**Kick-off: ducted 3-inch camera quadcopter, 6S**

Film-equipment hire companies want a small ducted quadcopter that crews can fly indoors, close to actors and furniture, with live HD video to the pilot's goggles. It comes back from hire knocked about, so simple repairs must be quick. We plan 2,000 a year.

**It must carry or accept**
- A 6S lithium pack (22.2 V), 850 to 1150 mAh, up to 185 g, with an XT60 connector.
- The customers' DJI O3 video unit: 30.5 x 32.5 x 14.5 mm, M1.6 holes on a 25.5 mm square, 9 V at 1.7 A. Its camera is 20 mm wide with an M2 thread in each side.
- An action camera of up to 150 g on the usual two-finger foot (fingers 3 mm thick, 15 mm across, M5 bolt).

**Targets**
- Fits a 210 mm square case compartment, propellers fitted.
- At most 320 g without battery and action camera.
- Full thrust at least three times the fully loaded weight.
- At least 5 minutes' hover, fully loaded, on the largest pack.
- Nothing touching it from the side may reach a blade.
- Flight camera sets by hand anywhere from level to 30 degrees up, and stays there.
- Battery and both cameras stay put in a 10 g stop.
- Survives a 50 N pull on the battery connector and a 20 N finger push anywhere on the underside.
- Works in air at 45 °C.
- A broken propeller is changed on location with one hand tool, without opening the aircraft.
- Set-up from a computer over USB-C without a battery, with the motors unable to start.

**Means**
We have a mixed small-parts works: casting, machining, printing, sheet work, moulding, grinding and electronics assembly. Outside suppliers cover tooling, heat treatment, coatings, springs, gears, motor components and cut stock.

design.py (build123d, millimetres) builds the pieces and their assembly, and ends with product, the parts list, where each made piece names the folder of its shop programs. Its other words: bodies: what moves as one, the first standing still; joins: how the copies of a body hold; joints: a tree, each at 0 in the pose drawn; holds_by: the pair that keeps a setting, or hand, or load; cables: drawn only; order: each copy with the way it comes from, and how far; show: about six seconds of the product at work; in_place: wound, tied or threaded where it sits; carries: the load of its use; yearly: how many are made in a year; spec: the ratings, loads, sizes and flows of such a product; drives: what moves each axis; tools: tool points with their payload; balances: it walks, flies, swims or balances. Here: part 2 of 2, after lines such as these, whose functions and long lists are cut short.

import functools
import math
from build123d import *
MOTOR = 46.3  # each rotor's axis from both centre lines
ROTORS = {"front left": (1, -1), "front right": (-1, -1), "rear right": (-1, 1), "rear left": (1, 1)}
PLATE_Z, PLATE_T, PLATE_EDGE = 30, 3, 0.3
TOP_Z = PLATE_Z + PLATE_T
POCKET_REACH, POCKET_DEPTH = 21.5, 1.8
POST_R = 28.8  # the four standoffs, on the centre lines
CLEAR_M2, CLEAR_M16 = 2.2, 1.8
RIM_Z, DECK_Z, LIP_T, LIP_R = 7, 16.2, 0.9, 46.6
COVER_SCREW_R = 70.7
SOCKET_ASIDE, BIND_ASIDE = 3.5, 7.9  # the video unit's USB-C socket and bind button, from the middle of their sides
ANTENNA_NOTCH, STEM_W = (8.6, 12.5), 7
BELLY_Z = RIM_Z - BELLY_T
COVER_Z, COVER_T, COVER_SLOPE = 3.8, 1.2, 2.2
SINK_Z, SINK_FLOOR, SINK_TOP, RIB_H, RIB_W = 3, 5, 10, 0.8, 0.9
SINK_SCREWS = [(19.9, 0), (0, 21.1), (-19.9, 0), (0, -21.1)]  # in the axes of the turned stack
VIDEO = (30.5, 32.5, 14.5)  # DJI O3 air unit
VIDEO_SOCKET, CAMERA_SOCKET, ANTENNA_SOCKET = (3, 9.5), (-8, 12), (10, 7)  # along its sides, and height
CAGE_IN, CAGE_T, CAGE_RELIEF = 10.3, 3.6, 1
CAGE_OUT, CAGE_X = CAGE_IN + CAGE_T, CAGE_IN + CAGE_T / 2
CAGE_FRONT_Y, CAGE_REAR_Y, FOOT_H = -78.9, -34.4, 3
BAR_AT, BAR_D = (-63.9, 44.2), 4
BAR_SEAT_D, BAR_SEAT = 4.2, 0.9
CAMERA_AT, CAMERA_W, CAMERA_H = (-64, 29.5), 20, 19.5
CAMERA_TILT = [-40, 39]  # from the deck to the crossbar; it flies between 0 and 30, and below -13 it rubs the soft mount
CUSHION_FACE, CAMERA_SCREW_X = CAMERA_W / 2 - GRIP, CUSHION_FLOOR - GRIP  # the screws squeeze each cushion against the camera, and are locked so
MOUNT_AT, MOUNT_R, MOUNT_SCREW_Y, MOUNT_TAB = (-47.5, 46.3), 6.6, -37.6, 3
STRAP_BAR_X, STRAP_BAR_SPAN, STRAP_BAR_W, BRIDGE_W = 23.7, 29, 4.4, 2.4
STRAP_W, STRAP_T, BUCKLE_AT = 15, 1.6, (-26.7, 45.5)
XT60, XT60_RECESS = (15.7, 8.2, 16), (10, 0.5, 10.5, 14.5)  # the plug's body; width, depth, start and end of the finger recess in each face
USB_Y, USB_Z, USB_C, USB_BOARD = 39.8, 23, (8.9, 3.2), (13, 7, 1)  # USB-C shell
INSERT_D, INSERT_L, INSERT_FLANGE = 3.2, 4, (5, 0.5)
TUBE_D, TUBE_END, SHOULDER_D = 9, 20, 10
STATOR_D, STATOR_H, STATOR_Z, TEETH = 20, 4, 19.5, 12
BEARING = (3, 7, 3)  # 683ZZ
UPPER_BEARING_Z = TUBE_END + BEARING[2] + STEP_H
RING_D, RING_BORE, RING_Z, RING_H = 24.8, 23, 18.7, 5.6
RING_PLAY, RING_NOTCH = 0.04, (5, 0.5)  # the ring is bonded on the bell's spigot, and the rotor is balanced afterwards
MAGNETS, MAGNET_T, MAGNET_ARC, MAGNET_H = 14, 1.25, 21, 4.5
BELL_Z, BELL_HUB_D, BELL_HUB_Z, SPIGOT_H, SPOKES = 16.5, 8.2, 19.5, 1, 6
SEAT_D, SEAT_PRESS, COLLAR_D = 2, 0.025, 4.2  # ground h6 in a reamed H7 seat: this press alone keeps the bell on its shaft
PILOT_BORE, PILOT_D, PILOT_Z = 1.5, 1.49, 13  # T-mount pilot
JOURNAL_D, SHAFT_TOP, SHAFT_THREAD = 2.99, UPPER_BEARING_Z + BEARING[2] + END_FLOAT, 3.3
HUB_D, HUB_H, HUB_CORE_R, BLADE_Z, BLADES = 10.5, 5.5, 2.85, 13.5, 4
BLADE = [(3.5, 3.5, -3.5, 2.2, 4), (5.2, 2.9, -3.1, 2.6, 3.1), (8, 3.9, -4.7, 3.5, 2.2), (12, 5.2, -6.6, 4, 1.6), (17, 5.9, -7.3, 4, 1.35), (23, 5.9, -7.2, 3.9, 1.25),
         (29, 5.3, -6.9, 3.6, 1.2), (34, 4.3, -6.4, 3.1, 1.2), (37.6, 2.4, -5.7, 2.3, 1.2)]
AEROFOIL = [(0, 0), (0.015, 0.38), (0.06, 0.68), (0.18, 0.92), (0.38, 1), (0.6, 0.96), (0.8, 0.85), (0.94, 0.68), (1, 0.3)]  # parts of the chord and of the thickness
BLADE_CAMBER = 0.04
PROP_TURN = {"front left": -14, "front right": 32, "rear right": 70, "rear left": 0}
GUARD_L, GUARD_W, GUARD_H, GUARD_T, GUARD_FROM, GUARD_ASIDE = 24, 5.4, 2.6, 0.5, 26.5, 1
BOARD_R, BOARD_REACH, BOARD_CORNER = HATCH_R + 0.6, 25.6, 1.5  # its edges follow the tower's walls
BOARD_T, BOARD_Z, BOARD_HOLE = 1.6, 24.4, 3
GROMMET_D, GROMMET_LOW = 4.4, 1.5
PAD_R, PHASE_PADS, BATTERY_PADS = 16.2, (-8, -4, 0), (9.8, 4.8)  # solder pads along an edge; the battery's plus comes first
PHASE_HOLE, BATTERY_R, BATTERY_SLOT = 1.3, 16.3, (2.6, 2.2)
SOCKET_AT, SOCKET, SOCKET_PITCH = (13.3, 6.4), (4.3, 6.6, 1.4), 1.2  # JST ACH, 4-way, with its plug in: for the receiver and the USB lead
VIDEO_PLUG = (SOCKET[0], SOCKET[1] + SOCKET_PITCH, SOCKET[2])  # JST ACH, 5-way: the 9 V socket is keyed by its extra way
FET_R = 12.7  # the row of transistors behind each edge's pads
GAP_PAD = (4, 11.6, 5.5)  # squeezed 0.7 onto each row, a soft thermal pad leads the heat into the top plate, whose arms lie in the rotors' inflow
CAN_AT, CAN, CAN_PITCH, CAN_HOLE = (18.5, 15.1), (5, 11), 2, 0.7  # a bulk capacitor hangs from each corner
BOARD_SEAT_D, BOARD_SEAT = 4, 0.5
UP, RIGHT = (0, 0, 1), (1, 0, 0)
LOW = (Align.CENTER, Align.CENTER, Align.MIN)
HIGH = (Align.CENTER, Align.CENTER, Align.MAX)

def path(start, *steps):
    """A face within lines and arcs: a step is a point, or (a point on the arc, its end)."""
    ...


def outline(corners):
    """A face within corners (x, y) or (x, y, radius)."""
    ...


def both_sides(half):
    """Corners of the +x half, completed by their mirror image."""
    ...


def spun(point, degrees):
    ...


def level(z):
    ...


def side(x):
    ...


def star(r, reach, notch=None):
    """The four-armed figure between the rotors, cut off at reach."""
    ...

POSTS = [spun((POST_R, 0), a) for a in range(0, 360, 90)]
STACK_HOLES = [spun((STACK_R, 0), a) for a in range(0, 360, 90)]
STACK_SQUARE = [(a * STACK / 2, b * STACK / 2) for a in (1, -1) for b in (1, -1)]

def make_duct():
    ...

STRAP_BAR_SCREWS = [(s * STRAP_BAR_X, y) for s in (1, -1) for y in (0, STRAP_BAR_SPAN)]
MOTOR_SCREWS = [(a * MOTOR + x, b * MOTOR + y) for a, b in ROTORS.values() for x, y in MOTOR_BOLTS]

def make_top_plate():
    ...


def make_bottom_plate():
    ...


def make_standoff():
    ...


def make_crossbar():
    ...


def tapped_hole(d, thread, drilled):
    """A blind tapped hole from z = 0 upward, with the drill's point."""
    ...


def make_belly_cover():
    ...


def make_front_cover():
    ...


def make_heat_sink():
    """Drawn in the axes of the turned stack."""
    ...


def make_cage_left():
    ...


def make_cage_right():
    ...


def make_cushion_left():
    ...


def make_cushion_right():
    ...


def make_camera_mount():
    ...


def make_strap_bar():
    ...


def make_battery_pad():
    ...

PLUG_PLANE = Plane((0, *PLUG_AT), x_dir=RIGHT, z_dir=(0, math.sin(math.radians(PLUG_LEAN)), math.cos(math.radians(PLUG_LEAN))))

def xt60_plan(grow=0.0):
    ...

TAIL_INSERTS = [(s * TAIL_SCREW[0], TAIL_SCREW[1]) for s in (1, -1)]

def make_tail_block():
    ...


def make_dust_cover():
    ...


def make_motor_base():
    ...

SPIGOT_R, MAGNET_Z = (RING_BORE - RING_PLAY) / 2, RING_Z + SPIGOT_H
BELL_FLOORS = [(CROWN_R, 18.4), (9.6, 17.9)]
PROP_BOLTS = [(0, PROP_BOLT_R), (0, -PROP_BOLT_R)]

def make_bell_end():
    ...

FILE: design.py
def make_flux_ring():
    with BuildPart() as ring:
        with BuildSketch(level(RING_Z)):
            Circle(RING_D / 2)
            Circle(RING_BORE / 2, mode=Mode.SUBTRACT)
        extrude(amount=RING_H)
        chamfer(ring.edges().filter_by(GeomType.CIRCLE), 0.2)
        with BuildSketch(level(RING_Z)):
            with PolarLocations(RING_BORE / 2, SPOKES):
                Rectangle(3, RING_NOTCH[0])
        extrude(amount=RING_NOTCH[1], mode=Mode.SUBTRACT)
    return ring.part


SHAFT = [(PILOT_D / 2 - 0.2, PILOT_Z), (PILOT_D / 2, PILOT_Z + 0.2), (PILOT_D / 2, BELL_Z + 0.1), ((SEAT_D + SEAT_PRESS) / 2, BELL_Z + 0.5), ((SEAT_D + SEAT_PRESS) / 2, BELL_HUB_Z),
         (COLLAR_D / 2, BELL_HUB_Z), (COLLAR_D / 2, TUBE_END), (JOURNAL_D / 2, TUBE_END), (JOURNAL_D / 2, SHAFT_TOP - 0.2), (JOURNAL_D / 2 - 0.2, SHAFT_TOP)]


def make_shaft():
    with BuildPart() as shaft:
        revolve(Plane.XZ * outline([(0, PILOT_Z), *SHAFT, (0, SHAFT_TOP)]), Axis.Z)
        add(Plane((0, 0, SHAFT_TOP), z_dir=(0, 0, -1)) * tapped_hole(1.6, SHAFT_THREAD, SHAFT_THREAD + 0.7), mode=Mode.SUBTRACT)
    return shaft.part


def blade_point(row, hand, along, above=0):
    """A point of one station, along its chord and above its cambered line; hand is 1 for clockwise from above."""
    r, lead, trail, rise, thick = row
    camber = rise * (0.5 - along) + 4 * BLADE_CAMBER * (lead - trail) * along * (1 - along)
    return Vector(hand * (lead + (trail - lead) * along), r, BLADE_Z + camber + above * thick / 2)


def blade(hand):
    section = [(along, -part) for along, part in AEROFOIL[:0:-1]] + AEROFOIL
    wires = []
    for row in BLADE:
        skin = Edge.make_spline([blade_point(row, hand, *p) for p in section], parameters=[math.copysign(math.sqrt(along), part) for along, part in section])
        wires.append(Wire([skin, Edge.make_line(skin @ 1, skin @ 0)]))
    return Solid.make_loft(wires)


def propeller(hand):
    with BuildPart() as prop:
        with Locations((0, 0, BELL_Z - HUB_H)):
            Cone(HUB_D / 2 + 0.05, HUB_D / 2 - 0.05, HUB_H, align=LOW)
        with PolarLocations(0, BLADES):
            add(blade(hand))
        with BuildSketch(level(BELL_Z - HUB_H)):
            Circle(PILOT_BORE / 2)
            with Locations(*PROP_BOLTS):
                Circle(CLEAR_M2 / 2)
        extrude(amount=HUB_H, mode=Mode.SUBTRACT)
        with Locations((HUB_CORE_R, 0, BELL_Z), (-HUB_CORE_R, 0, BELL_Z)):  # cored from the motor's side
            Cone(0.85, 0.95, HUB_H - 1.5, align=HIGH, mode=Mode.SUBTRACT)
    return prop.part


def make_propeller_cw():
    return propeller(1)


def make_propeller_ccw():
    return propeller(-1)


GUARD, GUARD_BORE = (both_sides([(GUARD_W / 2 - wall, wall - GUARD_H), (GUARD_W / 2 - wall, -wall)]) for wall in (0, GUARD_T))


def make_wire_guard():
    """A flat sleeve: the wires are threaded through it, and its whole back is taped to the arm."""
    with BuildPart() as guard:
        with BuildSketch(Plane.YZ):
            add(outline(GUARD))
            add(outline(GUARD_BORE), mode=Mode.SUBTRACT)
        extrude(amount=GUARD_L)
    return guard.part


CANS = [(a * CAN_AT[0], b * CAN_AT[1]) for a, b in ROTORS.values()]
CAN_LEGS = [[(x + s * math.copysign(CAN_PITCH / math.sqrt(8), x), y - s * math.copysign(CAN_PITCH / math.sqrt(8), y)) for s in (1, -1)] for x, y in CANS]


def board_plan():
    with BuildSketch() as plan:
        add(Rot(0, 0, 45) * star(BOARD_R, BOARD_REACH))
        fillet(plan.vertices(), BOARD_CORNER)
    return plan.sketch.face()


def make_control_board():
    """Drawn in the axes of the turned stack."""
    with BuildPart() as board:
        with BuildSketch():
            add(board_plan())
            with Locations(*STACK_SQUARE):
                Circle(BOARD_HOLE / 2, mode=Mode.SUBTRACT)
            with Locations(*[spun((PAD_R, v), a) for a in range(0, 360, 90) for v in PHASE_PADS]):
                Circle(PHASE_HOLE / 2, mode=Mode.SUBTRACT)
            with Locations(*[(BATTERY_R, v) for v in BATTERY_PADS]):
                SlotOverall(*BATTERY_SLOT, mode=Mode.SUBTRACT)
            with Locations(*[leg for legs in CAN_LEGS for leg in legs]):
                Circle(CAN_HOLE / 2, mode=Mode.SUBTRACT)
        extrude(amount=BOARD_T)
    return board.part


# ================================================================ bought parts
def tube(outer, bore, height):
    with BuildPart() as part:
        Cylinder(outer / 2, height, align=LOW)
        Cylinder(bore / 2, height, align=LOW, mode=Mode.SUBTRACT)
    return part.part


def screw(d, length, head, high, edge, key=1.5):
    """The head stands on z = 0; key is the hexagon socket, or 0 for a cross recess."""
    with BuildPart() as part:
        Cylinder(head / 2, high, align=LOW)
        fillet(part.edges().group_by(Axis.Z)[-1], edge)
        Cylinder(d / 2, length, align=HIGH)
        with BuildSketch(level(high)):
            if key:
                RegularPolygon(key / 2, 6, major_radius=False)
            else:
                Rectangle(1.6, 0.4)
                Rectangle(0.4, 1.6)
        extrude(amount=-0.55 * high, mode=Mode.SUBTRACT)
    return part.part


def cap_screw(length):
    return screw(2, length, 3.8, 2, 0.2)


def button_screw(length):
    return screw(2, length, 3.5, 1.3, 0.9, 1.3)


def pan_screw(length):
    return screw(1.6, length, 3.2, 1.3, 0.7, 0)


def make_nut():
    with BuildPart() as nut:
        with BuildSketch():
            RegularPolygon(2, 6, major_radius=False)
            Circle(1, mode=Mode.SUBTRACT)
        extrude(amount=1.6)
    return nut.part


def make_lock_nut():
    with BuildPart() as nut:
        add(make_nut())
        add(Pos(0, 0, 1.6) * tube(3.8, 2, 0.6))
    return nut.part


def make_insert():
    with BuildPart() as insert:
        add(Pos(0, 0, -INSERT_L) * tube(INSERT_D, 2, INSERT_L))
        add(Pos(0, 0, -INSERT_L - INSERT_FLANGE[1]) * tube(INSERT_FLANGE[0], 2, INSERT_FLANGE[1]))
    return insert.part


def make_stator_core():
    with BuildPart() as core:
        with BuildSketch(level(STATOR_Z)):
            Circle(STATOR_D / 2)
            Circle(STATOR_D / 2 - 0.7, mode=Mode.SUBTRACT)
            with PolarLocations(STATOR_D / 2, TEETH, 180 / TEETH):
                Rectangle(2, 1.2, mode=Mode.SUBTRACT)
            with PolarLocations(7.4, TEETH):
                Rectangle(4.4, 1.4)
            Circle(5.6)
            Circle(TUBE_D / 2 + 0.02, mode=Mode.SUBTRACT)
        extrude(amount=STATOR_H)
    return core.part


def make_stator_winding():
    with BuildPart() as coil:
        with BuildSketch(side(5.8)):
            with Locations((0, STATOR_Z + STATOR_H / 2)):
                RectangleRounded(2.9, STATOR_H + 2.2, 1.2)
                Rectangle(1.4, STATOR_H, mode=Mode.SUBTRACT)
        extrude(amount=3.2)
    with BuildPart() as winding:
        with PolarLocations(0, TEETH):
            add(coil.part)
        add(Pos(0, 0, STATOR_Z + STATOR_H + 0.7) * tube(12.8, 11, 0.9))  # the links between the coils
    return winding.part


def make_magnet():
    r = RING_BORE / 2 - 0.03
    with BuildPart() as magnet:
        section = outline([(r - MAGNET_T, 0), (r, 0), (r, MAGNET_H), (r - MAGNET_T, MAGNET_H)])
        revolve(Pos(0, 0, MAGNET_Z) * (Plane.XZ * section), Axis.Z, MAGNET_ARC)
    return magnet.part


def make_putty():
    """A dab inside the spigot; the balancing machine gives each rotor's place and amount."""
    r, z = BELL_FLOORS[0]
    with BuildPart() as dab:
        revolve(Rot(0, 0, 180 / SPOKES - 7) * (Plane.XZ * outline([(r - 0.9, z), (r, z), (r, z + 0.7), (r - 0.9, z + 0.7, 0.5)])), Axis.Z, 14)
    return dab.part


def make_grommet():
    with BuildPart() as grommet:
        add(Pos(0, 0, BOARD_Z - GROMMET_LOW) * tube(GROMMET_D, 2, PLATE_Z - BOARD_Z + GROMMET_LOW))
        add(Pos(0, 0, BOARD_Z) * tube(GROMMET_D + 1, BOARD_HOLE, BOARD_T), mode=Mode.SUBTRACT)
    return grommet.part


def make_video_unit():
    with BuildPart() as unit:
        with BuildSketch():
            RectangleRounded(VIDEO[0], VIDEO[1], 2.5)
        extrude(amount=VIDEO[2])
        chamfer(unit.edges().group_by(Axis.Z)[-1], 0.6)
        with Locations(*STACK_SQUARE):
            Cylinder(0.8, 3, align=LOW, mode=Mode.SUBTRACT)
        with BuildSketch(side(-VIDEO[0] / 2)):  # USB-C socket and card slot
            with Locations((SOCKET_ASIDE, 10.5)):
                SlotOverall(8.4, 2.6)
            with Locations((SOCKET_ASIDE, 7)):
                Rectangle(11.5, 1)
        extrude(amount=6, mode=Mode.SUBTRACT)
        with Locations(side(VIDEO[0] / 2) * Pos(BIND_ASIDE, 10)):  # sunk bind button
            Cylinder(1, 1, mode=Mode.SUBTRACT)
        # Sockets: six-way for supply and serial, the camera's, and two U.FL
        with Locations((VIDEO_SOCKET[0], VIDEO[1] / 2, VIDEO_SOCKET[1]), (CAMERA_SOCKET[0], -VIDEO[1] / 2, CAMERA_SOCKET[1])):
            Box(7.4, 4, 3.2, mode=Mode.SUBTRACT)
        with Locations(*[(s * ANTENNA_SOCKET[0], -s * VIDEO[1] / 2, ANTENNA_SOCKET[1]) for s in (1, -1)]):
            Cylinder(1.3, 3, rotation=(90, 0, 0), mode=Mode.SUBTRACT)
    return unit.part


def make_camera():
    """Its origin is on the tilt axis, and it looks along -y."""
    with BuildPart() as camera:
        with BuildSketch(Plane.XZ.offset(-7.5)) as face:
            Rectangle(CAMERA_W, CAMERA_H)
            chamfer(face.vertices(), 2.2)
        extrude(amount=11.5)
        lens = [(0, 3), (7.5, 3), (7.5, 8.5), (9.2, 10), (9.2, 13.2), (8.7, 13.7), (7.2, 13.7), (6.6, 12.4), (0, 12.4)]
        revolve(outline([(r, -y) for r, y in lens]), Axis.Y)
        for s in (1, -1):
            with Locations(side(s * CAMERA_W / 2)):
                Cylinder(1, 6, mode=Mode.SUBTRACT)
    return camera.part


def make_lens():
    with BuildPart() as lens:
        revolve(path((0, -12.4), (6.4, -12.4), (6.4, -12.6), ((3.3, -13.3), (0, -13.5))), Axis.Y)
    return lens.part

def make_plug():
    """The mouth is at z = 0."""
    with BuildPart() as plug:
        extrude(xt60_plan(), -XT60[2])
        extrude(xt60_plan(-0.8), -7.8, mode=Mode.SUBTRACT)
        with GridLocations(7.2, 1, 2, 1):
            Cylinder(1.75, XT60[2], align=HIGH, mode=Mode.SUBTRACT)
        width, depth, start, end = XT60_RECESS
        with Locations((0, XT60[1] / 2, -start), (0, -XT60[1] / 2, -start)):
            Box(width, 2 * depth, end - start, align=HIGH, mode=Mode.SUBTRACT)
    return plug.part


def make_plug_pin():
    with BuildPart() as pin:
        with Locations((0, 0, -1)):
            Cylinder(1.75, XT60[2] + 2, align=HIGH)
            fillet(pin.edges().group_by(Axis.Z)[-1], 0.8)
            Box(0.4, 4, 5, align=HIGH, mode=Mode.SUBTRACT)
            Box(4, 0.4, 5, align=HIGH, mode=Mode.SUBTRACT)
    return pin.part


def make_usb_board():
    with BuildPart() as usb:
        Box(*USB_BOARD, align=HIGH)
        with BuildSketch():
            RectangleRounded(*USB_C, 1.25)
        extrude(amount=TOP_Z + 0.3 - USB_Z)
        with BuildSketch(level(4)):
            RectangleRounded(8.3, 2.6, 1)
            Rectangle(6.7, 0.7, mode=Mode.SUBTRACT)
        extrude(amount=7, mode=Mode.SUBTRACT)
    return usb.part


def make_capacitor():
    """It hangs from z = 0, and its cropped legs point up."""
    with BuildPart() as can:
        Cylinder(CAN[0] / 2, CAN[1], align=HIGH)
        fillet(can.edges().filter_by(GeomType.CIRCLE), 0.4)
        with GridLocations(1, CAN_PITCH, 1, 2):
            Cylinder(0.25, BOARD_T + 0.6, align=LOW)
    return can.part


def slab(length, width, height):
    with BuildPart() as part:
        Box(length, width, height, align=LOW)
    return part.part


ANTENNA_Y, ANTENNA_Z, WHISKER_R = -85, 9.8, 42.25


def make_receiver_antenna():
    whisker = [(MOTOR + WHISKER_R * math.cos(a), -MOTOR + WHISKER_R * math.sin(a), ANTENNA_Z) for a in map(math.radians, (-108, -80, -52))]
    with BuildPart() as arm:
        sleeve = [(0, 0), (0, 3.2), (3.5, 3.2), (12, 2.2), (12, 2.6), (19, 1.9), (19, 0)]
        revolve(Pos(0, ANTENNA_Y, ANTENNA_Z) * outline(sleeve), Axis((0, ANTENNA_Y, ANTENNA_Z), RIGHT))
        bend = Edge.make_three_point_arc(*whisker)
        way = Wire([Edge.make_spline([(18, ANTENNA_Y, ANTENNA_Z), whisker[0]], [RIGHT, bend % 0]), bend])
        sweep(Face(Wire.make_circle(0.7, Plane(way @ 0, z_dir=way % 0))), way)
    with BuildPart() as antenna:
        add([arm.part, arm.part.mirror(Plane.YZ)])
        with BuildSketch(Plane.XZ.offset(-ANTENNA_Y + 1)):  # the stem sits in the nose's notch
            with Locations((0, (RIM_Z + ANTENNA_NOTCH[1]) / 2)):
                RectangleRounded(STEM_W, ANTENNA_NOTCH[1] - RIM_Z, 1.5)
        extrude(amount=-9)
        with BuildSketch(side(0)):
            with Locations((ANTENNA_Y, ANTENNA_Z)):
                RectangleRounded(6.6, 8, 2.8)
        extrude(amount=3.2, both=True)
    return antenna.part


STRAP_RUN = [(-27, 62.3), (-18, 69), (-5, 72.4), (10, 70.4), (24, 63), (32.5, 52), (34, 42), (30.3, 35.3), (25, 33.9), (19.5, 38), (15, 50), (11, 61.5), (4, 68.6), (-6, 70.5),
             (-17, 67.2), (-24, 60), (-26.8, 52), (-27.3, 45), (-27.2, 39), (-26, 36.4), (-23.7, 35.9), (-21.4, 36.5), (-20.4, 41), (-21.1, 45.3), (-21.8, 47), (-23.2, 47.5),
             (-24.6, 46.9), (-25.1, 45), (-24.2, 42.3), (-22.7, 40.8)]


def make_strap():
    """The empty loop: from the buckle's bar under one bridge, through the buckle, under the other bridge and back on itself."""
    run = Edge.make_spline(STRAP_RUN)
    stations = [(run @ (k / 200), (run % (k / 200)).cross(Vector(0, 0, STRAP_T / 2))) for k in range(201)]
    a, b = (Edge.make_spline([p + n * s for p, n in stations]) for s in (1, -1))
    band = Face(Wire([a, Edge.make_line(a @ 1, b @ 1), b, Edge.make_line(b @ 0, a @ 0)]))
    with BuildPart() as strap:
        extrude(Plane.XZ * band, STRAP_W / 2, both=True)
    return strap.part


def make_buckle():
    with BuildPart() as buckle:
        loop = outline([(3.5, -8.6, 1.6), (3.5, 8.6, 1.6), (-3.5, 8.6, 1.6), (-3.5, -8.6, 1.6)]).outer_wire()
        sweep(Face(Wire.make_circle(0.75, Plane(loop @ 0, z_dir=loop % 0))), loop)
    return buckle.part


# ================================================================ places
def rotor_place(name):
    a, b = ROTORS[name]
    return Pos(a * MOTOR, b * MOTOR)


def heading(name):
    """The direction of a rotor's arm."""
    a, b = ROTORS[name]
    return math.degrees(math.atan2(b, a))


def from_below(x, y, z):
    return Location((x, y, z), (180, 0, 0))


def from_side(s, x, y, z):
    return Location((s * x, y, z), (0, 90 * s, 0))


STATORS = [rotor_place(n) * Rot(0, 0, heading(n) + 135) for n in ROTORS]  # the wires leave toward the middle
BELLS = [rotor_place(n) * Rot(0, 0, PROP_TURN[n]) for n in ROTORS]
GUARDS = [Rot(0, 0, heading(n)) * Pos(GUARD_FROM, -a * b * GUARD_ASIDE, PLATE_Z) for n, (a, b) in ROTORS.items()]
TURNED = Rot(0, 0, 45)
EDGES = [TURNED * Rot(0, 0, 90 * edge) for edge in range(4)]  # of the control board, one for each motor
SOCKET_PLACES = [edge * Pos(*SOCKET_AT, BOARD_Z - SOCKET[2]) for edge in EDGES]
RECEIVER_Y, PATCH_X = -67.4, 53

if __name__ == "__main__":
    cap, button = {n: cap_screw(n) for n in (4, 6, 8, 14)}, {n: button_screw(n) for n in (6, 8, 12)}
    base, bell, ring, shaft, dust_cover, guard = make_motor_base(), make_bell_end(), make_flux_ring(), make_shaft(), make_dust_cover(), make_wire_guard()
    core, winding, magnet, cw, ccw = make_stator_core(), make_stator_winding(), make_magnet(), make_propeller_cw(), make_propeller_ccw()
    outer_ring, inner_ring, shaft_washer = tube(BEARING[1], 4.6, BEARING[2]), tube(4.3, BEARING[0], BEARING[2]), tube(4.2, 1.7, 0.3)
    standoff, strap_bar, belly_cover, grommet, lock_nut, insert = make_standoff(), make_strap_bar(), make_belly_cover(), make_grommet(), make_lock_nut(), make_insert()
    shaft_screw, video_screw, pin, patch = pan_screw(3), pan_screw(4), make_plug_pin(), slab(22, 4, 0.8)
    capacitor, board_socket, putty, gap_pad = make_capacitor(), slab(*SOCKET), make_putty(), slab(*GAP_PAD)
    assembly = Compound(children=[
        Location() * make_duct(),  # Duct-1
        Pos(0, 0, PLATE_Z) * make_top_plate(),  # Top plate-1
        Pos(0, 0, BELLY_Z) * make_bottom_plate(),  # Bottom plate-1
        *[Pos(x, y, RIM_Z) * standoff for x, y in POSTS],  # Standoff
        *[Pos(x, y, TOP_Z) * button[8] for x, y in POSTS],  # Top screw
        *[from_below(x, y, BELLY_Z) * cap[6] for x, y in POSTS[:3]],  # Bottom screw
        from_below(0, -POST_R, COVER_Z) * cap[8],  # Front cover screw-1
        *[Rot(0, 0, a) * belly_cover for a in (0, 90, 180)],  # Belly cover
        *[from_below(*spun((COVER_SCREW_R, 0, RIM_Z - COVER_T), a)) * cap[6] for a in (0, 90, 180)],  # Cover screw
        Rot(0, 0, -90) * make_front_cover(),  # Front cover-1
        *[from_below(s * CAGE_X, CAGE_FRONT_Y, RIM_Z - COVER_T) * cap[14] for s in (1, -1)],  # Nose screw
        TURNED * make_heat_sink(),  # Heat sink-1
        *[TURNED * from_below(x, y, BELLY_Z) * cap[4] for x, y in SINK_SCREWS],  # Sink screw
        TURNED * Pos(0, 0, SINK_FLOOR) * make_video_unit(),  # Video unit-1
        *[TURNED * from_below(x, y, SINK_Z) * video_screw for x, y in STACK_SQUARE],  # Video screw
        *[Pos(s * PATCH_X, 0, COVER_Z + COVER_T) * patch for s in (1, -1)],  # Video antenna
        Pos(0, RECEIVER_Y, COVER_Z + COVER_T) * slab(10, 10, 3),  # Receiver-1
        Location() * make_receiver_antenna(),  # Receiver antenna-1
        TURNED * Pos(0, 0, BOARD_Z) * make_control_board(),  # Control board-1
        *[TURNED * Pos(x, y, BOARD_Z) * Rot(0, 0, math.copysign(45, x * y)) * capacitor for x, y in CANS],  # Capacitor
        SOCKET_PLACES[1] * slab(*VIDEO_PLUG),  # Video socket-1
        *[SOCKET_PLACES[edge] * board_socket for edge in (2, 3)],  # Board socket
        *[edge * Pos(FET_R, PHASE_PADS[1], PLATE_Z + POCKET_DEPTH - GAP_PAD[2]) * gap_pad for edge in EDGES],  # Thermal pad
        *[Pos(x, y) * grommet for x, y in STACK_HOLES],  # Grommet
        *[Pos(x, y, TOP_Z - BOARD_SEAT) * button[12] for x, y in STACK_HOLES],  # Board screw
        *[from_below(x, y, BOARD_Z - GROMMET_LOW) * lock_nut for x, y in STACK_HOLES],  # Board nut
        Location() * make_cage_left(),  # Cage plate left-1
        Location() * make_cage_right(),  # Cage plate right-1
        *[from_below(s * CAGE_X, CAGE_REAR_Y, PLATE_Z) * cap[6] for s in (1, -1)],  # Cage screw
        from_side(1, -CAGE_IN, *BAR_AT) * make_crossbar(),  # Crossbar-1
        *[from_side(s, CAGE_OUT - BAR_SEAT, *BAR_AT) * cap[6] for s in (1, -1)],  # Crossbar screw
        Location() * make_cushion_left(),  # Cushion left-1
        Location() * make_cushion_right(),  # Cushion right-1
        Pos(0, *CAMERA_AT) * make_camera(),  # Camera-1
        Pos(0, *CAMERA_AT) * make_lens(),  # Lens-1
        *[from_side(s, CAMERA_SCREW_X, *CAMERA_AT) * cap[4] for s in (1, -1)],  # Camera screw
        Location() * make_camera_mount(),  # Camera mount-1
        Pos(0, MOUNT_SCREW_Y, TOP_Z + MOUNT_TAB) * tube(5, CLEAR_M2, 0.3),  # Mount washer-1
        Pos(0, MOUNT_SCREW_Y, TOP_Z + MOUNT_TAB + 0.3) * cap[8],  # Mount screw-1
        Pos(0, MOUNT_SCREW_Y, PLATE_Z - 1.6) * make_nut(),  # Mount nut-1
        *[Pos(s * STRAP_BAR_X, 0, TOP_Z) * strap_bar for s in (1, -1)],  # Strap bar
        *[from_below(x, y, PLATE_Z) * cap[6] for x, y in STRAP_BAR_SCREWS],  # Bar screw
        Pos(0, 0, TOP_Z) * make_battery_pad(),  # Battery pad-1
        Pos(0, STRAP_BAR_SPAN / 2) * make_strap(),  # Strap-1
        Pos(BUCKLE_AT[0], STRAP_BAR_SPAN / 2, BUCKLE_AT[1]) * make_buckle(),  # Buckle-1
        Location() * make_tail_block(),  # Tail block-1
        *[Pos(x, y, PLATE_Z) * insert for x, y in TAIL_INSERTS],  # Tail insert
        *[Pos(x, y, TOP_Z) * button[6] for x, y in TAIL_INSERTS],  # Tail screw
        PLUG_PLANE.location * make_plug(),  # Battery plug-1
        *[PLUG_PLANE.location * Pos(s * 3.6, 0) * pin for s in (-1, 1)],  # Plug pin
        Pos(0, USB_Y, USB_Z) * make_usb_board(),  # USB board-1
        *[place * guard for place in GUARDS],  # Wire guard
        *[place * dust_cover for place in STATORS],  # Dust cover
        *[place * base for place in STATORS],  # Motor base
        *[Pos(x, y, TOP_Z) * cap[6] for x, y in MOTOR_SCREWS],  # Motor screw
        *[place * core for place in STATORS],  # Stator core
        *[place * winding for place in STATORS],  # Stator winding
        *[place * Pos(0, 0, z) * outer_ring for place in STATORS for z in (TUBE_END, UPPER_BEARING_Z)],  # Bearing outer ring
        *[place * Pos(0, 0, z) * inner_ring for place in STATORS for z in (TUBE_END, UPPER_BEARING_Z)],  # Bearing inner ring
        *[place * shaft for place in BELLS],  # Shaft
        *[place * Pos(0, 0, SHAFT_TOP) * shaft_washer for place in BELLS],  # Shaft washer
        *[place * Pos(0, 0, SHAFT_TOP + 0.3) * shaft_screw for place in BELLS],  # Shaft screw
        *[place * bell for place in BELLS],  # Bell end
        *[place * ring for place in BELLS],  # Flux ring
        *[place * Rot(0, 0, 360 * k / MAGNETS) * magnet for place in BELLS for k in range(MAGNETS)],  # Magnet
        *[place * putty for place in BELLS],  # Balancing putty
        *[place * ccw for place in BELLS[0::2]],  # Propeller CCW
        *[place * cw for place in BELLS[1::2]],  # Propeller CW
        *[place * from_below(x, y, BELL_Z - HUB_H) * cap[8] for place in BELLS for x, y in PROP_BOLTS],  # Propeller screw
    ])


# ================================================================ product
def copies(name, count, first=1):
    return [f"{name}-{k}" for k in range(first, first + count)]


def made(folder, material, finish, **more):
    return {"folder": folder, "material": material, "finish": finish, **more}


def tapped(d, start, end, male=False, pitch=None):
    return {"male": male, "d": d, "pitch": pitch or {2: 0.4, 1.6: 0.35}[d], "from": list(start), "to": list(end)}


def button_head(length):
    return {"bought": f"button head socket screw M2x{length}", "material": "steel", "finish": NICKEL, "threads": [tapped(2, (0, 0, 0), (0, 0, -length), True)]}


def put(names, way, travel=30, **more):
    return {"put": [names] if isinstance(names, str) else names, "from": list(way), "travel": travel, **more}


def propeller_of(k):
    return f"Propeller {'CCW' if k % 2 else 'CW'}-{(k + 1) // 2}"


def rotor_parts(k):
    return [*(f"{n}-{k}" for n in ("Bell end", "Shaft", "Flux ring", "Shaft washer", "Shaft screw")), propeller_of(k), *copies("Propeller screw", 2, 2 * k - 1),
            *copies("Bearing inner ring", 2, 2 * k - 1), *copies("Magnet", MAGNETS, MAGNETS * (k - 1) + 1), f"Balancing putty-{k}"]


def motor_joins(k):
    return [[f"Stator core-{k}", f"Motor base-{k}", "glue"], [f"Shaft-{k}", f"Bell end-{k}", "press"], [f"Flux ring-{k}", f"Bell end-{k}", "glue"], [f"Balancing putty-{k}", f"Bell end-{k}", "glue"],
            *([m, f"Flux ring-{k}", "glue"] for m in copies("Magnet", MAGNETS, MAGNETS * (k - 1) + 1)),
            *([b, f"Motor base-{k}", "glue"] for b in copies("Bearing outer ring", 2, 2 * k - 1)), [f"Wire guard-{k}", "Top plate-1", "glue"]]


def thread_locks(k):
    """The propellers' screws have a dry locking patch, since liquid thread lock cracks polycarbonate."""
    return [[f"Shaft screw-{k}", f"Shaft-{k}", "glue"], *([n, f"Motor base-{k}", "glue"] for n in copies("Motor screw", 4, 4 * k - 3)),
            *([n, f"Bell end-{k}", "glue"] for n in copies("Propeller screw", 2, 2 * k - 1))]


def motor_steps(k):
    """The magnets drop between the crown's teeth, north and south in turn; once they are set, the rotor is spun and balanced with putty to 0.015 g mm."""
    return [{"group": f"rotor {k}", "steps": [
                {"put": [f"Bell end-{k}"]}, put(f"Shaft-{k}", UP), put(f"Flux ring-{k}", UP), put(copies("Magnet", MAGNETS, MAGNETS * (k - 1) + 1), UP),
                {"put": [f"Balancing putty-{k}"], "in_place": "poured"}]},
            {"group": f"motor {k}", "steps": [
                {"put": [f"Motor base-{k}"]}, put([f"Bearing outer ring-{2 * k - 1}", f"Bearing inner ring-{2 * k - 1}"], DOWN), put([f"Bearing outer ring-{2 * k}", f"Bearing inner ring-{2 * k}"], UP),
                put([f"Stator core-{k}", f"Stator winding-{k}"], DOWN), put(f"@rotor {k}", DOWN), put(f"Shaft washer-{k}", UP), put(f"Shaft screw-{k}", UP), put(f"Dust cover-{k}", UP)]}]


def cable(d, finish, *points, start="frame"):
    """start is the body that carries the first point."""
    return {"d": d, "finish": finish, "through": [["frame" if k else start, [round(v, 2) for v in p]] for k, p in enumerate(points)]}


def ribbon(d, colours, *points, across=RIGHT, start="frame"):
    """Wires side by side: they lie along across at the first point, and follow the bends without twisting."""
    points, across, rows = [Vector(*p) for p in points], Vector(*across), []
    for before, p, after in zip(points[:1] + points, points, points[1:] + points[-1:]):
        way = ((after - p) / max((after - p).length, d) + (p - before) / max((p - before).length, d)).normalized()
        across = (across - way * across.dot(way)).normalized()
        rows.append([tuple(p + across * d * (k - (len(colours) - 1) / 2)) for k in range(len(colours))])
    return [cable(d, f"{colour} plastic", *wire, start=start) for colour, wire in zip(colours, zip(*rows))]


def fold(x, y, z, r, way):
    """A half turn downward from z, which bulges along y the way given."""
    return [(x, y + way * r * math.sin(a), z - r + r * math.cos(a)) for a in map(math.radians, range(0, 181, 45))]


def stack(u, v, z):
    """A point in the axes of the turned stack."""
    return spun((u, v, z), 45)


def to_socket(edge):
    """From the video unit's lid, round a bend and into the plug under that edge of the board."""
    u, v = SOCKET_AT[0] + SOCKET[0] / 2, SOCKET_AT[1]
    return [spun(p, 45 + 90 * edge) for p in ((u - 1, v, LID), (u + 1.7, v, LID + 0.5), (u + 2.4, v, (LID + PLUG_Z) / 2), (u + 1.7, v, PLUG_Z - 0.4), (u, v, PLUG_Z))]


def phase_wires(name):
    """From the winding, out of the dust cover, through the guard and the notch to three pads of the board."""
    a, b = ROTORS[name]
    axis, aside, high = MOTOR * math.sqrt(2), -a * b * GUARD_ASIDE, PLATE_Z - GUARD_H / 2
    return [cable(1.3, "black rubber", *(spun(p, heading(name)) for p in (
        (axis - 6.2, 1.4 * k, 25.2), (axis - 7.3, 1.4 * k, 27.6), (axis - 10, 1.4 * k, high), *((GUARD_FROM + GUARD_L * n, aside + 1.4 * k, high) for n in (1.04, 1, 0.5, 0, -0.04)),
        (21.5, -0.9 + 1.5 * k, 28.3), (18.6, PHASE_PADS[k + 1] * 0.52, 27.6), (PAD_R, PHASE_PADS[k + 1], BOARD_Z + BOARD_T + 0.65)))) for k in (-1, 0, 1)]


LID, PLUG_Z = SINK_FLOOR + VIDEO[2] + 0.5, BOARD_Z - SOCKET[2] / 2
DOWN, LEFT = (0, 0, -1), (-1, 0, 0)
BLACK, CHARCOAL, NICKEL = "#2a2a2d plastic", "#303032 anodised aluminium", "#8c8078 steel"
MOTORS, SOCKETS = range(1, 5), ["Video socket-1", *copies("Board socket", 2)]
CUP_Y, CUP_Z = tuple(PLUG_PLANE.from_local_coords((0, 0, -XT60[2] - 3)))[1:]

product = {
    "name": "Ducted 3-inch FPV cinewhoop quadcopter, HD, 6S",
    "yearly": 2000,
    "pieces": {
        "Duct": made("duct", "PA6", BLACK),
        "Top plate": made("top_plate", "aluminium 7075-T6", CHARCOAL),
        "Bottom plate": made("bottom_plate", "aluminium 7075-T6", CHARCOAL),
        "Standoff": made("standoff", "aluminium 6061-T6", "#202124 anodised aluminium"),
        "Belly cover": made("belly_cover", "PA6", BLACK),
        "Front cover": made("front_cover", "PA6", BLACK),
        "Heat sink": made("heat_sink", "aluminium 6061-T6", "#202124 anodised aluminium"),
        "Control board": made("control_board", "FR4", "black"),
        "Cage plate left": made("cage_left", "aluminium 7075-T6", "#4a4a52 anodised aluminium"),
        "Cage plate right": made("cage_right", "aluminium 7075-T6", "#4a4a52 anodised aluminium"),
        "Crossbar": made("crossbar", "aluminium 6061-T6", "#8d9aa3 anodised aluminium"),
        "Cushion left": made("cushion_left", "TPU", "#1e1e20 rubber"),
        "Cushion right": made("cushion_right", "TPU", "#1e1e20 rubber"),
        "Camera mount": made("camera_mount", "TPU", "#232325 rubber"),
        "Tail block": made("tail_block", "TPU", "#232325 rubber"),
        "Strap bar": made("strap_bar", "aluminium 7075-T6", "#8f8c9c anodised aluminium"),
        "Battery pad": made("battery_pad", "rubber EPDM", "#343436 rubber"),
        "Wire guard": made("wire_guard", "PC", "#3c3835 plastic"),
        "Dust cover": made("dust_cover", "PA6", BLACK),
        "Motor base": made("motor_base", "aluminium 6061-T6", "#202124 anodised aluminium"),
        "Shaft": made("shaft", "stainless steel 420", "stainless steel"),
        "Bell end": made("bell_end", "aluminium 7075-T6", "#d0303c anodised aluminium"),
        "Flux ring": made("flux_ring", "free-cutting steel 11SMnPb30", "#555c5a paint"),
        "Propeller CW": made("propeller_cw", "PC", "smoked clear"),
        "Propeller CCW": made("propeller_ccw", "PC", "smoked clear"),
        "Stator core": {"bought": "wound brushless motor stator 2004, 12 slots, 2650 rpm/V, 25 V 18 A", "material": "electrical steel", "finish": "#3d5a48 paint", "grams": 3.9},
        "Stator winding": {"bought": "wound brushless motor stator 2004, 12 slots, 2650 rpm/V, 25 V 18 A", "material": "copper", "finish": "copper", "grams": 2.9},
        "Magnet": {"bought": "neodymium arc magnet N52SH 4 x 4.5 x 1.25", "material": "neodymium", "finish": "nickel", "grams": 0.17},
        "Balancing putty": {"bought": "two-part epoxy balancing putty", "material": "epoxy", "finish": "#3a6fb0 plastic"},
        "Bearing outer ring": {"bought": "BEARING 683"},
        "Bearing inner ring": {"bought": "BEARING 683"},
        "Shaft washer": {"bought": "brass shim washer 1.7 x 4.2 x 0.3", "material": "brass", "finish": "brass"},
        "Shaft screw": {"bought": "ISO7045 M1.6x3"},
        "Video unit": {"bought": "DJI O3 video transmitter, 7.4 to 26.4 V", "material": "aluminium", "finish": "#77797c paint", "grams": 28,
                       "threads": [tapped(1.6, (x, y, 0), (x, y, 3)) for x, y in STACK_SQUARE]},
        "Camera": {"bought": "DJI O3 camera module, 4K", "material": "aluminium", "finish": "#2c2c2e paint", "grams": 8,
                   "threads": [tapped(2, (s * CAMERA_W / 2, 0, 0), (s * (CAMERA_W / 2 - 3), 0, 0)) for s in (1, -1)]},
        "Lens": {"bought": "DJI O3 camera module, 4K", "material": "glass", "finish": "#0b1512 gloss paint", "grams": 0.3},
        "Video antenna": {"bought": "5.8 GHz patch antenna, self-adhesive, with U.FL lead", "material": "FR4", "finish": "#1a1a1c plastic", "grams": 0.6},
        "Receiver": {"bought": "915 MHz nano radio receiver, 5 V, in heat-shrink", "material": "FR4", "finish": "#1a1a1c plastic", "grams": 0.7},
        "Receiver antenna": {"bought": "915 MHz sleeved T antenna with U.FL lead", "material": "rubber", "finish": "#262628 rubber", "grams": 3.4},
        "Battery plug": {"bought": "XT60 male plug, 60 A", "material": "PA6", "finish": "#45464a plastic", "grams": 1.3},
        "Plug pin": {"bought": "XT60 male plug, 60 A", "material": "brass", "finish": "gold", "grams": 1.2},
        "USB board": {"bought": "upright USB-C socket on extension board", "material": "steel", "finish": "stainless steel", "grams": 1.5},
        "Capacitor": {"bought": "low-ESR polymer electrolytic capacitor 100 uF 35 V, radial, 5 x 11", "material": "aluminium", "finish": "#17605c plastic", "grams": 0.4},
        "Board socket": {"bought": "JST ACH connector, 4-way, 2 A: socket BM04B-ACHSS with crimped plug ACHR-04V-S", "material": "PA6", "finish": "#e6e0cc plastic"},
        "Video socket": {"bought": "JST ACH connector, 5-way, 2 A: socket BM05B-ACHSS with crimped plug ACHR-05V-S", "material": "PA6", "finish": "#e6e0cc plastic"},
        "Thermal pad": {"bought": "soft silicone thermal gap pad, 6 W/mK, insulating, self-adhesive, 4 x 11.6 x 5.5", "material": "silicone", "finish": "#3c3e42 rubber", "grams": 0.8},
        "Strap": {"bought": "hook-and-loop battery strap 15 x 220 with steel buckle", "material": "fabric", "finish": "#202021 fabric", "grams": 4},
        "Buckle": {"bought": "hook-and-loop battery strap 15 x 220 with steel buckle", "material": "steel", "finish": "chrome", "grams": 0.7},
        "Grommet": {"bought": "silicone damping grommet M2 x 7", "material": "silicone", "finish": "#d07020 rubber"},
        "Tail insert": {"bought": "flanged knurled brass insert M2 x 4", "material": "brass", "finish": "brass", "threads": [tapped(2, (0, 0, 0), (0, 0, -INSERT_L - INSERT_FLANGE[1]))]},
        "Top screw": button_head(8),
        "Board screw": button_head(12),
        "Tail screw": button_head(6),
        "Cover screw": {"bought": "thread-forming socket screw 2 x 6 for plastics", "material": "steel", "finish": "blackened steel", "threads": [tapped(2, (0, 0, 0), (0, 0, -6), True, -0.6)]},
        "Motor screw": {"bought": "ISO4762 M2x6", "finish": "blackened steel"},
        **{name: {"bought": f"ISO4762 M2x{length}", "finish": NICKEL} for name, length in (
            ("Bottom screw", 6), ("Front cover screw", 8), ("Nose screw", 14), ("Sink screw", 4), ("Cage screw", 6), ("Crossbar screw", 6), ("Camera screw", 4),
            ("Mount screw", 8), ("Bar screw", 6), ("Propeller screw", 8))},
        "Video screw": {"bought": "ISO7045 M1.6x4"},
        "Board nut": {"bought": "ISO10511 M2"},
        "Mount nut": {"bought": "ISO4032 M2"},
        "Mount washer": {"bought": "ISO7089 M2"},
    },
    "bodies": {"frame": ["Duct-1"], **{f"{name} rotor": rotor_parts(k) for k, name in zip(MOTORS, ROTORS)}, "camera": ["Camera-1", "Lens-1", *copies("Camera screw", 2)]},
    "joins": [
        *(join for k in MOTORS for join in motor_joins(k)),
        ["Battery pad-1", "Top plate-1", "glue"], *([n, "Top plate-1", "glue"] for n in copies("Thermal pad", 4)),
        # Removable thread lock; the frame's other screws in metal have it too
        *(join for k in MOTORS for join in thread_locks(k)), *([n, "Camera-1", "glue"] for n in copies("Camera screw", 2)), ["Mount screw-1", "Mount nut-1", "glue"],
        ["Tail insert-1", "Tail block-1", "press"], ["Tail insert-2", "Tail block-1", "press"], ["Battery plug-1", "Tail block-1", "snap"], ["USB board-1", "Tail block-1", "snap"],
        *([n, "Control board-1", "solder"] for n in copies("Capacitor", 4) + SOCKETS),
        ["Video antenna-1", "Belly cover-1", "glue"], ["Video antenna-2", "Belly cover-3", "glue"], ["Receiver-1", "Front cover-1", "glue"],
    ],
    "joints": [
        *({"name": name, "type": "hinge", "on": "frame", "moves": f"{name} rotor", "at": [a * MOTOR, b * MOTOR, STATOR_Z], "axis": [0, 0, 1]} for name, (a, b) in ROTORS.items()),
        {"name": "camera tilt", "type": "hinge", "on": "frame", "moves": "camera", "at": [0, *CAMERA_AT], "axis": [-1, 0, 0], "range": CAMERA_TILT, "holds_by": ["Cushion left-1", "Camera-1"]},
    ],
    # 3.6 mN m/A: 11 A rated and 17 A peak. A propeller hovers near 17,000 rpm, and takes the peak torque near 41,000 rpm for 6 N of thrust
    "drives": [{"joint": name, "by": [f"Stator core-{k}", f"Flux ring-{k}"], "rated": 0.04, "peak": 0.06, "speed": 270000} for k, name in zip(MOTORS, ROTORS)],
    "tools": [{"on": "Camera mount-1", "at": [0, *MOUNT_AT], "payload_kg": 0.15}],
    "balances": True,
    # Rails: battery 22.2 V (25.2 V full), 45 A rated and 68 A in bursts, from the XT60 plug by two 16 AWG leads and through a 0.25 milliohm shunt.
    #   400 uF of polymer capacitors and a suppressor lie across it on the board. As is usual on such aircraft, it has no fuse; the processor reads its voltage and current, and limits that.
    #   9 V 2 A and 5 V 1 A from two fused step-down converters. The 5 V or the USB lead feeds, through diodes, the receiver and the 3.3 V 0.3 A regulator.
    #   A second 3.3 V regulator, 0.1 A, takes the 5 V ahead of the diodes, and feeds the four speed controllers only while the battery is in.
    # Motors: each has a three-phase bridge of 40 A transistors on the board, and three 24 AWG wires; comparators on the back-EMF commutate them, without encoders or brakes.
    #   Each bridge is cooled by the top plate, through a thermal pad.
    # Video unit: 9 V, 1.7 A, and a serial line, by a five-wire lead (the fifth is the signal ground) with a service loop; coaxial leads, with slack, to the camera and the two patch antennas.
    #   It lies on the heat sink with thermal grease.
    # Receiver: 4.5 V 0.1 A and a serial line by a four-wire lead; a coaxial lead to the T antenna.
    # USB: a four-wire lead from the tail. It runs processor and receiver without the battery, so the motors stay dead; a button under the board starts the boot loader.
    # Stop: the radio's disarm switch or a lost signal shuts all bridges; pulling the plug isolates.
    #   That and the flight control are firmware, and not part of this design
    "cables": [
        *(wire for name in ROTORS for wire in phase_wires(name)),
        cable(2.8, "#c0281e plastic", (-3.6, CUP_Y, CUP_Z), (-2.4, 57.6, 22.6), (3, 54.9, 20.8), (9, 53.8, 21.2), (11.9, 50, 21.9), (12, 42, 22), (12, 32, 22), (12.1, 26, 22.2),
              stack(21.6, 5.8, 22.3), stack(18.6, 6.9, 22.4), stack(BATTERY_R, BATTERY_PADS[0], BOARD_Z - 1.4)),
        cable(2.8, "black rubber", (3.6, CUP_Y, CUP_Z), (4.2, 58.6, 23), (8, 58, 21.2), (13, 56.2, 21.3), (15.1, 50, 22), (15.1, 42, 22), (15.1, 32, 22), (15.2, 24, 22.2),
              stack(22, 2.8, 22.3), stack(18.8, 3.2, 22.4), stack(BATTERY_R, BATTERY_PADS[1], BOARD_Z - 1.4)),
        *ribbon(0.6, ["red", "black", "white", "green"], *to_socket(3)[::-1], stack(6.8, -9, LID + 0.1), stack(10, -4.5, 20.5), stack(16, -2, 21), stack(20.2, -0.8, 22.6), stack(24, 2, 25.2),
                (13, 27.5, 25.6), (9.2, 31, 24), (5.6, 34, 21.2), (4, USB_Y - 2.5, 21.3), across=stack(1, 0, 0)),
        *ribbon(0.6, ["red", "black", "white", "grey", "brown"], *to_socket(1)[::-1], stack(-SOCKET_AT[1], 4, LID), stack(-SOCKET_AT[1], -6, LID), stack(-4.9, -9.3, LID), stack(-1.6, -10.6, LID),
                stack(1.6, -9.3, LID), stack(3, -6, LID), stack(3, 4, LID), stack(3, 15.8, LID), stack(3, 18.2, 19), stack(3, 19, 16.9), stack(3, 18, 15),
                stack(VIDEO_SOCKET[0], VIDEO[1] / 2 - 2, SINK_FLOOR + VIDEO_SOCKET[1]), across=stack(1, 0, 0)),
        *ribbon(0.6, ["red", "black", "white", "yellow"], *to_socket(2)[:1:-1], stack(-18.1, -SOCKET_AT[1], 18), stack(-18.7, -SOCKET_AT[1], 14.3), stack(-20.4, -6.8, 12), stack(-22.3, -9.5, 11.4), (-6.4, -26.5, 11.4),
                (-4.6, -32, 11.7), (-2.2, -39, 12.9), (-1.7, -47, 13.2), *fold(-1.7, -56, 13.2, 1.8, -1), (-1.7, -50, 9.6), *fold(-1.7, -44, 9.6, 1.8, 1), (-1.7, -53, 6),
                (-1.7, RECEIVER_Y + 5, 6.5), across=stack(0, 1, 0)),
        *ribbon(1.2, ["black"] * 2, (0, CAMERA_AT[0] + 7.5, CAMERA_AT[1] - 3), (0, -53.4, 25), (0, -52.2, 21.5), (0, -54, 18.2), (0, -57.5, 17.1), *fold(0.6, -63, 17, 3.6, -1), (1.8, -56, 9.9),
                (1.9, -46, 10.3), (2.9, -36, 10.9), (5.2, -29, 11.2), stack(-10, -20.8, 11), stack(-5, -19.2, 10.9), stack(0, -19, 10.8), stack(2.5, -19, 11.8), stack(3.6, -18.9, 14.4),
                stack(2.5, -18.8, 17), stack(0, -18.7, 18), stack(-4.4, -18.7, 17.7), stack(-7.2, -17.4, 17.2), stack(CAMERA_SOCKET[0], 2 - VIDEO[1] / 2, SINK_FLOOR + CAMERA_SOCKET[1]), start="camera"),
        cable(1.1, "black rubber", (0, RECEIVER_Y - 2, 8), (0, -73, 9.5), (0, -77, ANTENNA_Z)),

        *(cable(1.1, "black rubber", *(spun(p, turn) for p in (
            (PATCH_X - 9, 0, 5.8), (47, -1.6, 7.4), (54, -3.2, 8.4), (58.6, -2.4, 9), (60, 0.4, 9.4), (58, 3, 9.8), (50, 3, 10.2), (40, 2.6, 10.6), (34, -0.5, 11), (31.5, -4.6, 11.4), (26, -5.6, 11.8),
            stack(ANTENNA_SOCKET[0], -VIDEO[1] / 2 - 2, SINK_FLOOR + ANTENNA_SOCKET[1]), stack(ANTENNA_SOCKET[0], 1.5 - VIDEO[1] / 2, SINK_FLOOR + ANTENNA_SOCKET[1])))) for turn in (0, 180)),
    ],
    "order": [
        *(step for k in MOTORS for step in motor_steps(k)),
        {"group": "board", "steps": [{"put": ["Control board-1"]}, put(SOCKETS, DOWN), put(copies("Capacitor", 4), DOWN), put(copies("Grommet", 4), UP)]},
        {"group": "tail", "steps": [
            {"put": ["Tail block-1"]}, put(copies("Tail insert", 2), DOWN), put(["Battery plug-1", *copies("Plug pin", 2)], tuple(PLUG_PLANE.z_dir)), put("USB board-1", DOWN)]},
        {"group": "left cheek", "steps": [{"put": ["Cage plate left-1"]}, put("Cushion left-1", LEFT)]},
        {"group": "right cheek", "steps": [{"put": ["Cage plate right-1"]}, put("Cushion right-1", RIGHT)]},
        {"group": "cage", "steps": [
            {"put": ["Camera mount-1"]}, put("Crossbar-1", RIGHT), put("@left cheek", RIGHT), put("Crossbar screw-1", RIGHT), put(["Camera-1", "Lens-1"], LEFT), put("Camera screw-1", RIGHT),
            put("@right cheek", LEFT), put("Crossbar screw-2", LEFT), put("Camera screw-2", LEFT)]},
        {"group": "top", "steps": [
            {"put": ["Top plate-1"]}, put(copies("Strap bar", 2), UP), put(copies("Bar screw", 4), DOWN),
            *(step for k in MOTORS for step in (put(f"@motor {k}", DOWN), put(copies("Motor screw", 4, 4 * k - 3), UP))), put(copies("Wire guard", 4), DOWN),
            # The battery's leads are soldered and looked over, and the USB lead is plugged, while the board lies loose; the motors' wires follow, from its open side
            put("@tail", DOWN, 40), put(copies("Tail screw", 2), UP), put(copies("Thermal pad", 4), DOWN), put(copies("Board screw", 4), UP), put("@board", DOWN), put(copies("Board nut", 4), DOWN),
            put("@cage", UP, 40), put(copies("Cage screw", 2), DOWN), put("Mount washer-1", UP), put("Mount screw-1", UP), put("Mount nut-1", DOWN)]},
        {"group": "belly", "steps": [
            {"put": ["Heat sink-1"]}, put("Video unit-1", UP), put(copies("Video screw", 4), DOWN), put("Bottom plate-1", DOWN), put(copies("Sink screw", 4), DOWN)]},
        {"group": "left cover", "steps": [{"put": ["Belly cover-1"]}, put("Video antenna-1", UP)]},
        {"group": "right cover", "steps": [{"put": ["Belly cover-3"]}, put("Video antenna-2", UP)]},
        {"group": "front cover", "steps": [{"put": ["Front cover-1"]}, put("Receiver-1", UP)]},
        {"put": ["Duct-1"]}, put("@top", UP, 50), put(copies("Standoff", 4), DOWN), put(copies("Top screw", 4), UP),
        put("@left cover", DOWN), put("Belly cover-2", DOWN), put("@right cover", DOWN), put(copies("Cover screw", 3), DOWN),
        # The leads are plugged in while the video unit is held below the open tower; their slack then folds onto its lid and into the arms
        put("@belly", DOWN), put(copies("Bottom screw", 3), DOWN),
        put("Receiver antenna-1", DOWN), put("@front cover", DOWN), put(["Front cover screw-1", *copies("Nose screw", 2)], DOWN),
        put([propeller_of(k) for k in MOTORS], DOWN), put(copies("Propeller screw", 8), DOWN),
        put("Battery pad-1", UP), {"put": ["Strap-1", "Buckle-1"], "in_place": "threaded"},
    ],
    "show": [
        {"move": {"camera tilt": 25}, "seconds": 1},
        {"move": {name: -a * b * 360 for name, (a, b) in ROTORS.items()}, "seconds": 1.5},
        {"move": {name: -a * b * 3240 for name, (a, b) in ROTORS.items()}, "seconds": 3, "steady": True},
        {"move": {"camera tilt": 0}, "seconds": 0.8},
    ],
    "carries": [{"on": ["Battery pad-1"], "newtons": 1.8}, {"on": ["Camera mount-1"], "newtons": 1.5}],
    # Loads: full thrust, pulling the battery's lead, the strap drawn tight round a battery at 10 g, the action camera at 10 g, a finger on a belly cover
    "spec": {"grams": 266.5, "size": [186, 186, None], "volts": 22.2, "loads": [
        *({"on": f"Motor base-{k}", "newtons": 6.5, "way": list(UP)} for k in MOTORS),
        {"on": "Battery plug-1", "newtons": 50, "way": [round(v, 3) for v in PLUG_PLANE.z_dir]},
        {"on": "Strap bar-1", "newtons": 100, "way": list(UP), "at": [STRAP_BAR_X, STRAP_BAR_SPAN / 2, TOP_Z + 4]},
        {"on": "Camera mount-1", "newtons": 15, "way": [0, -1, 0], "at": [0, *MOUNT_AT]},
        {"on": "Belly cover-1", "newtons": 20, "way": list(UP), "at": [MOTOR, 0, COVER_Z]}]},
}
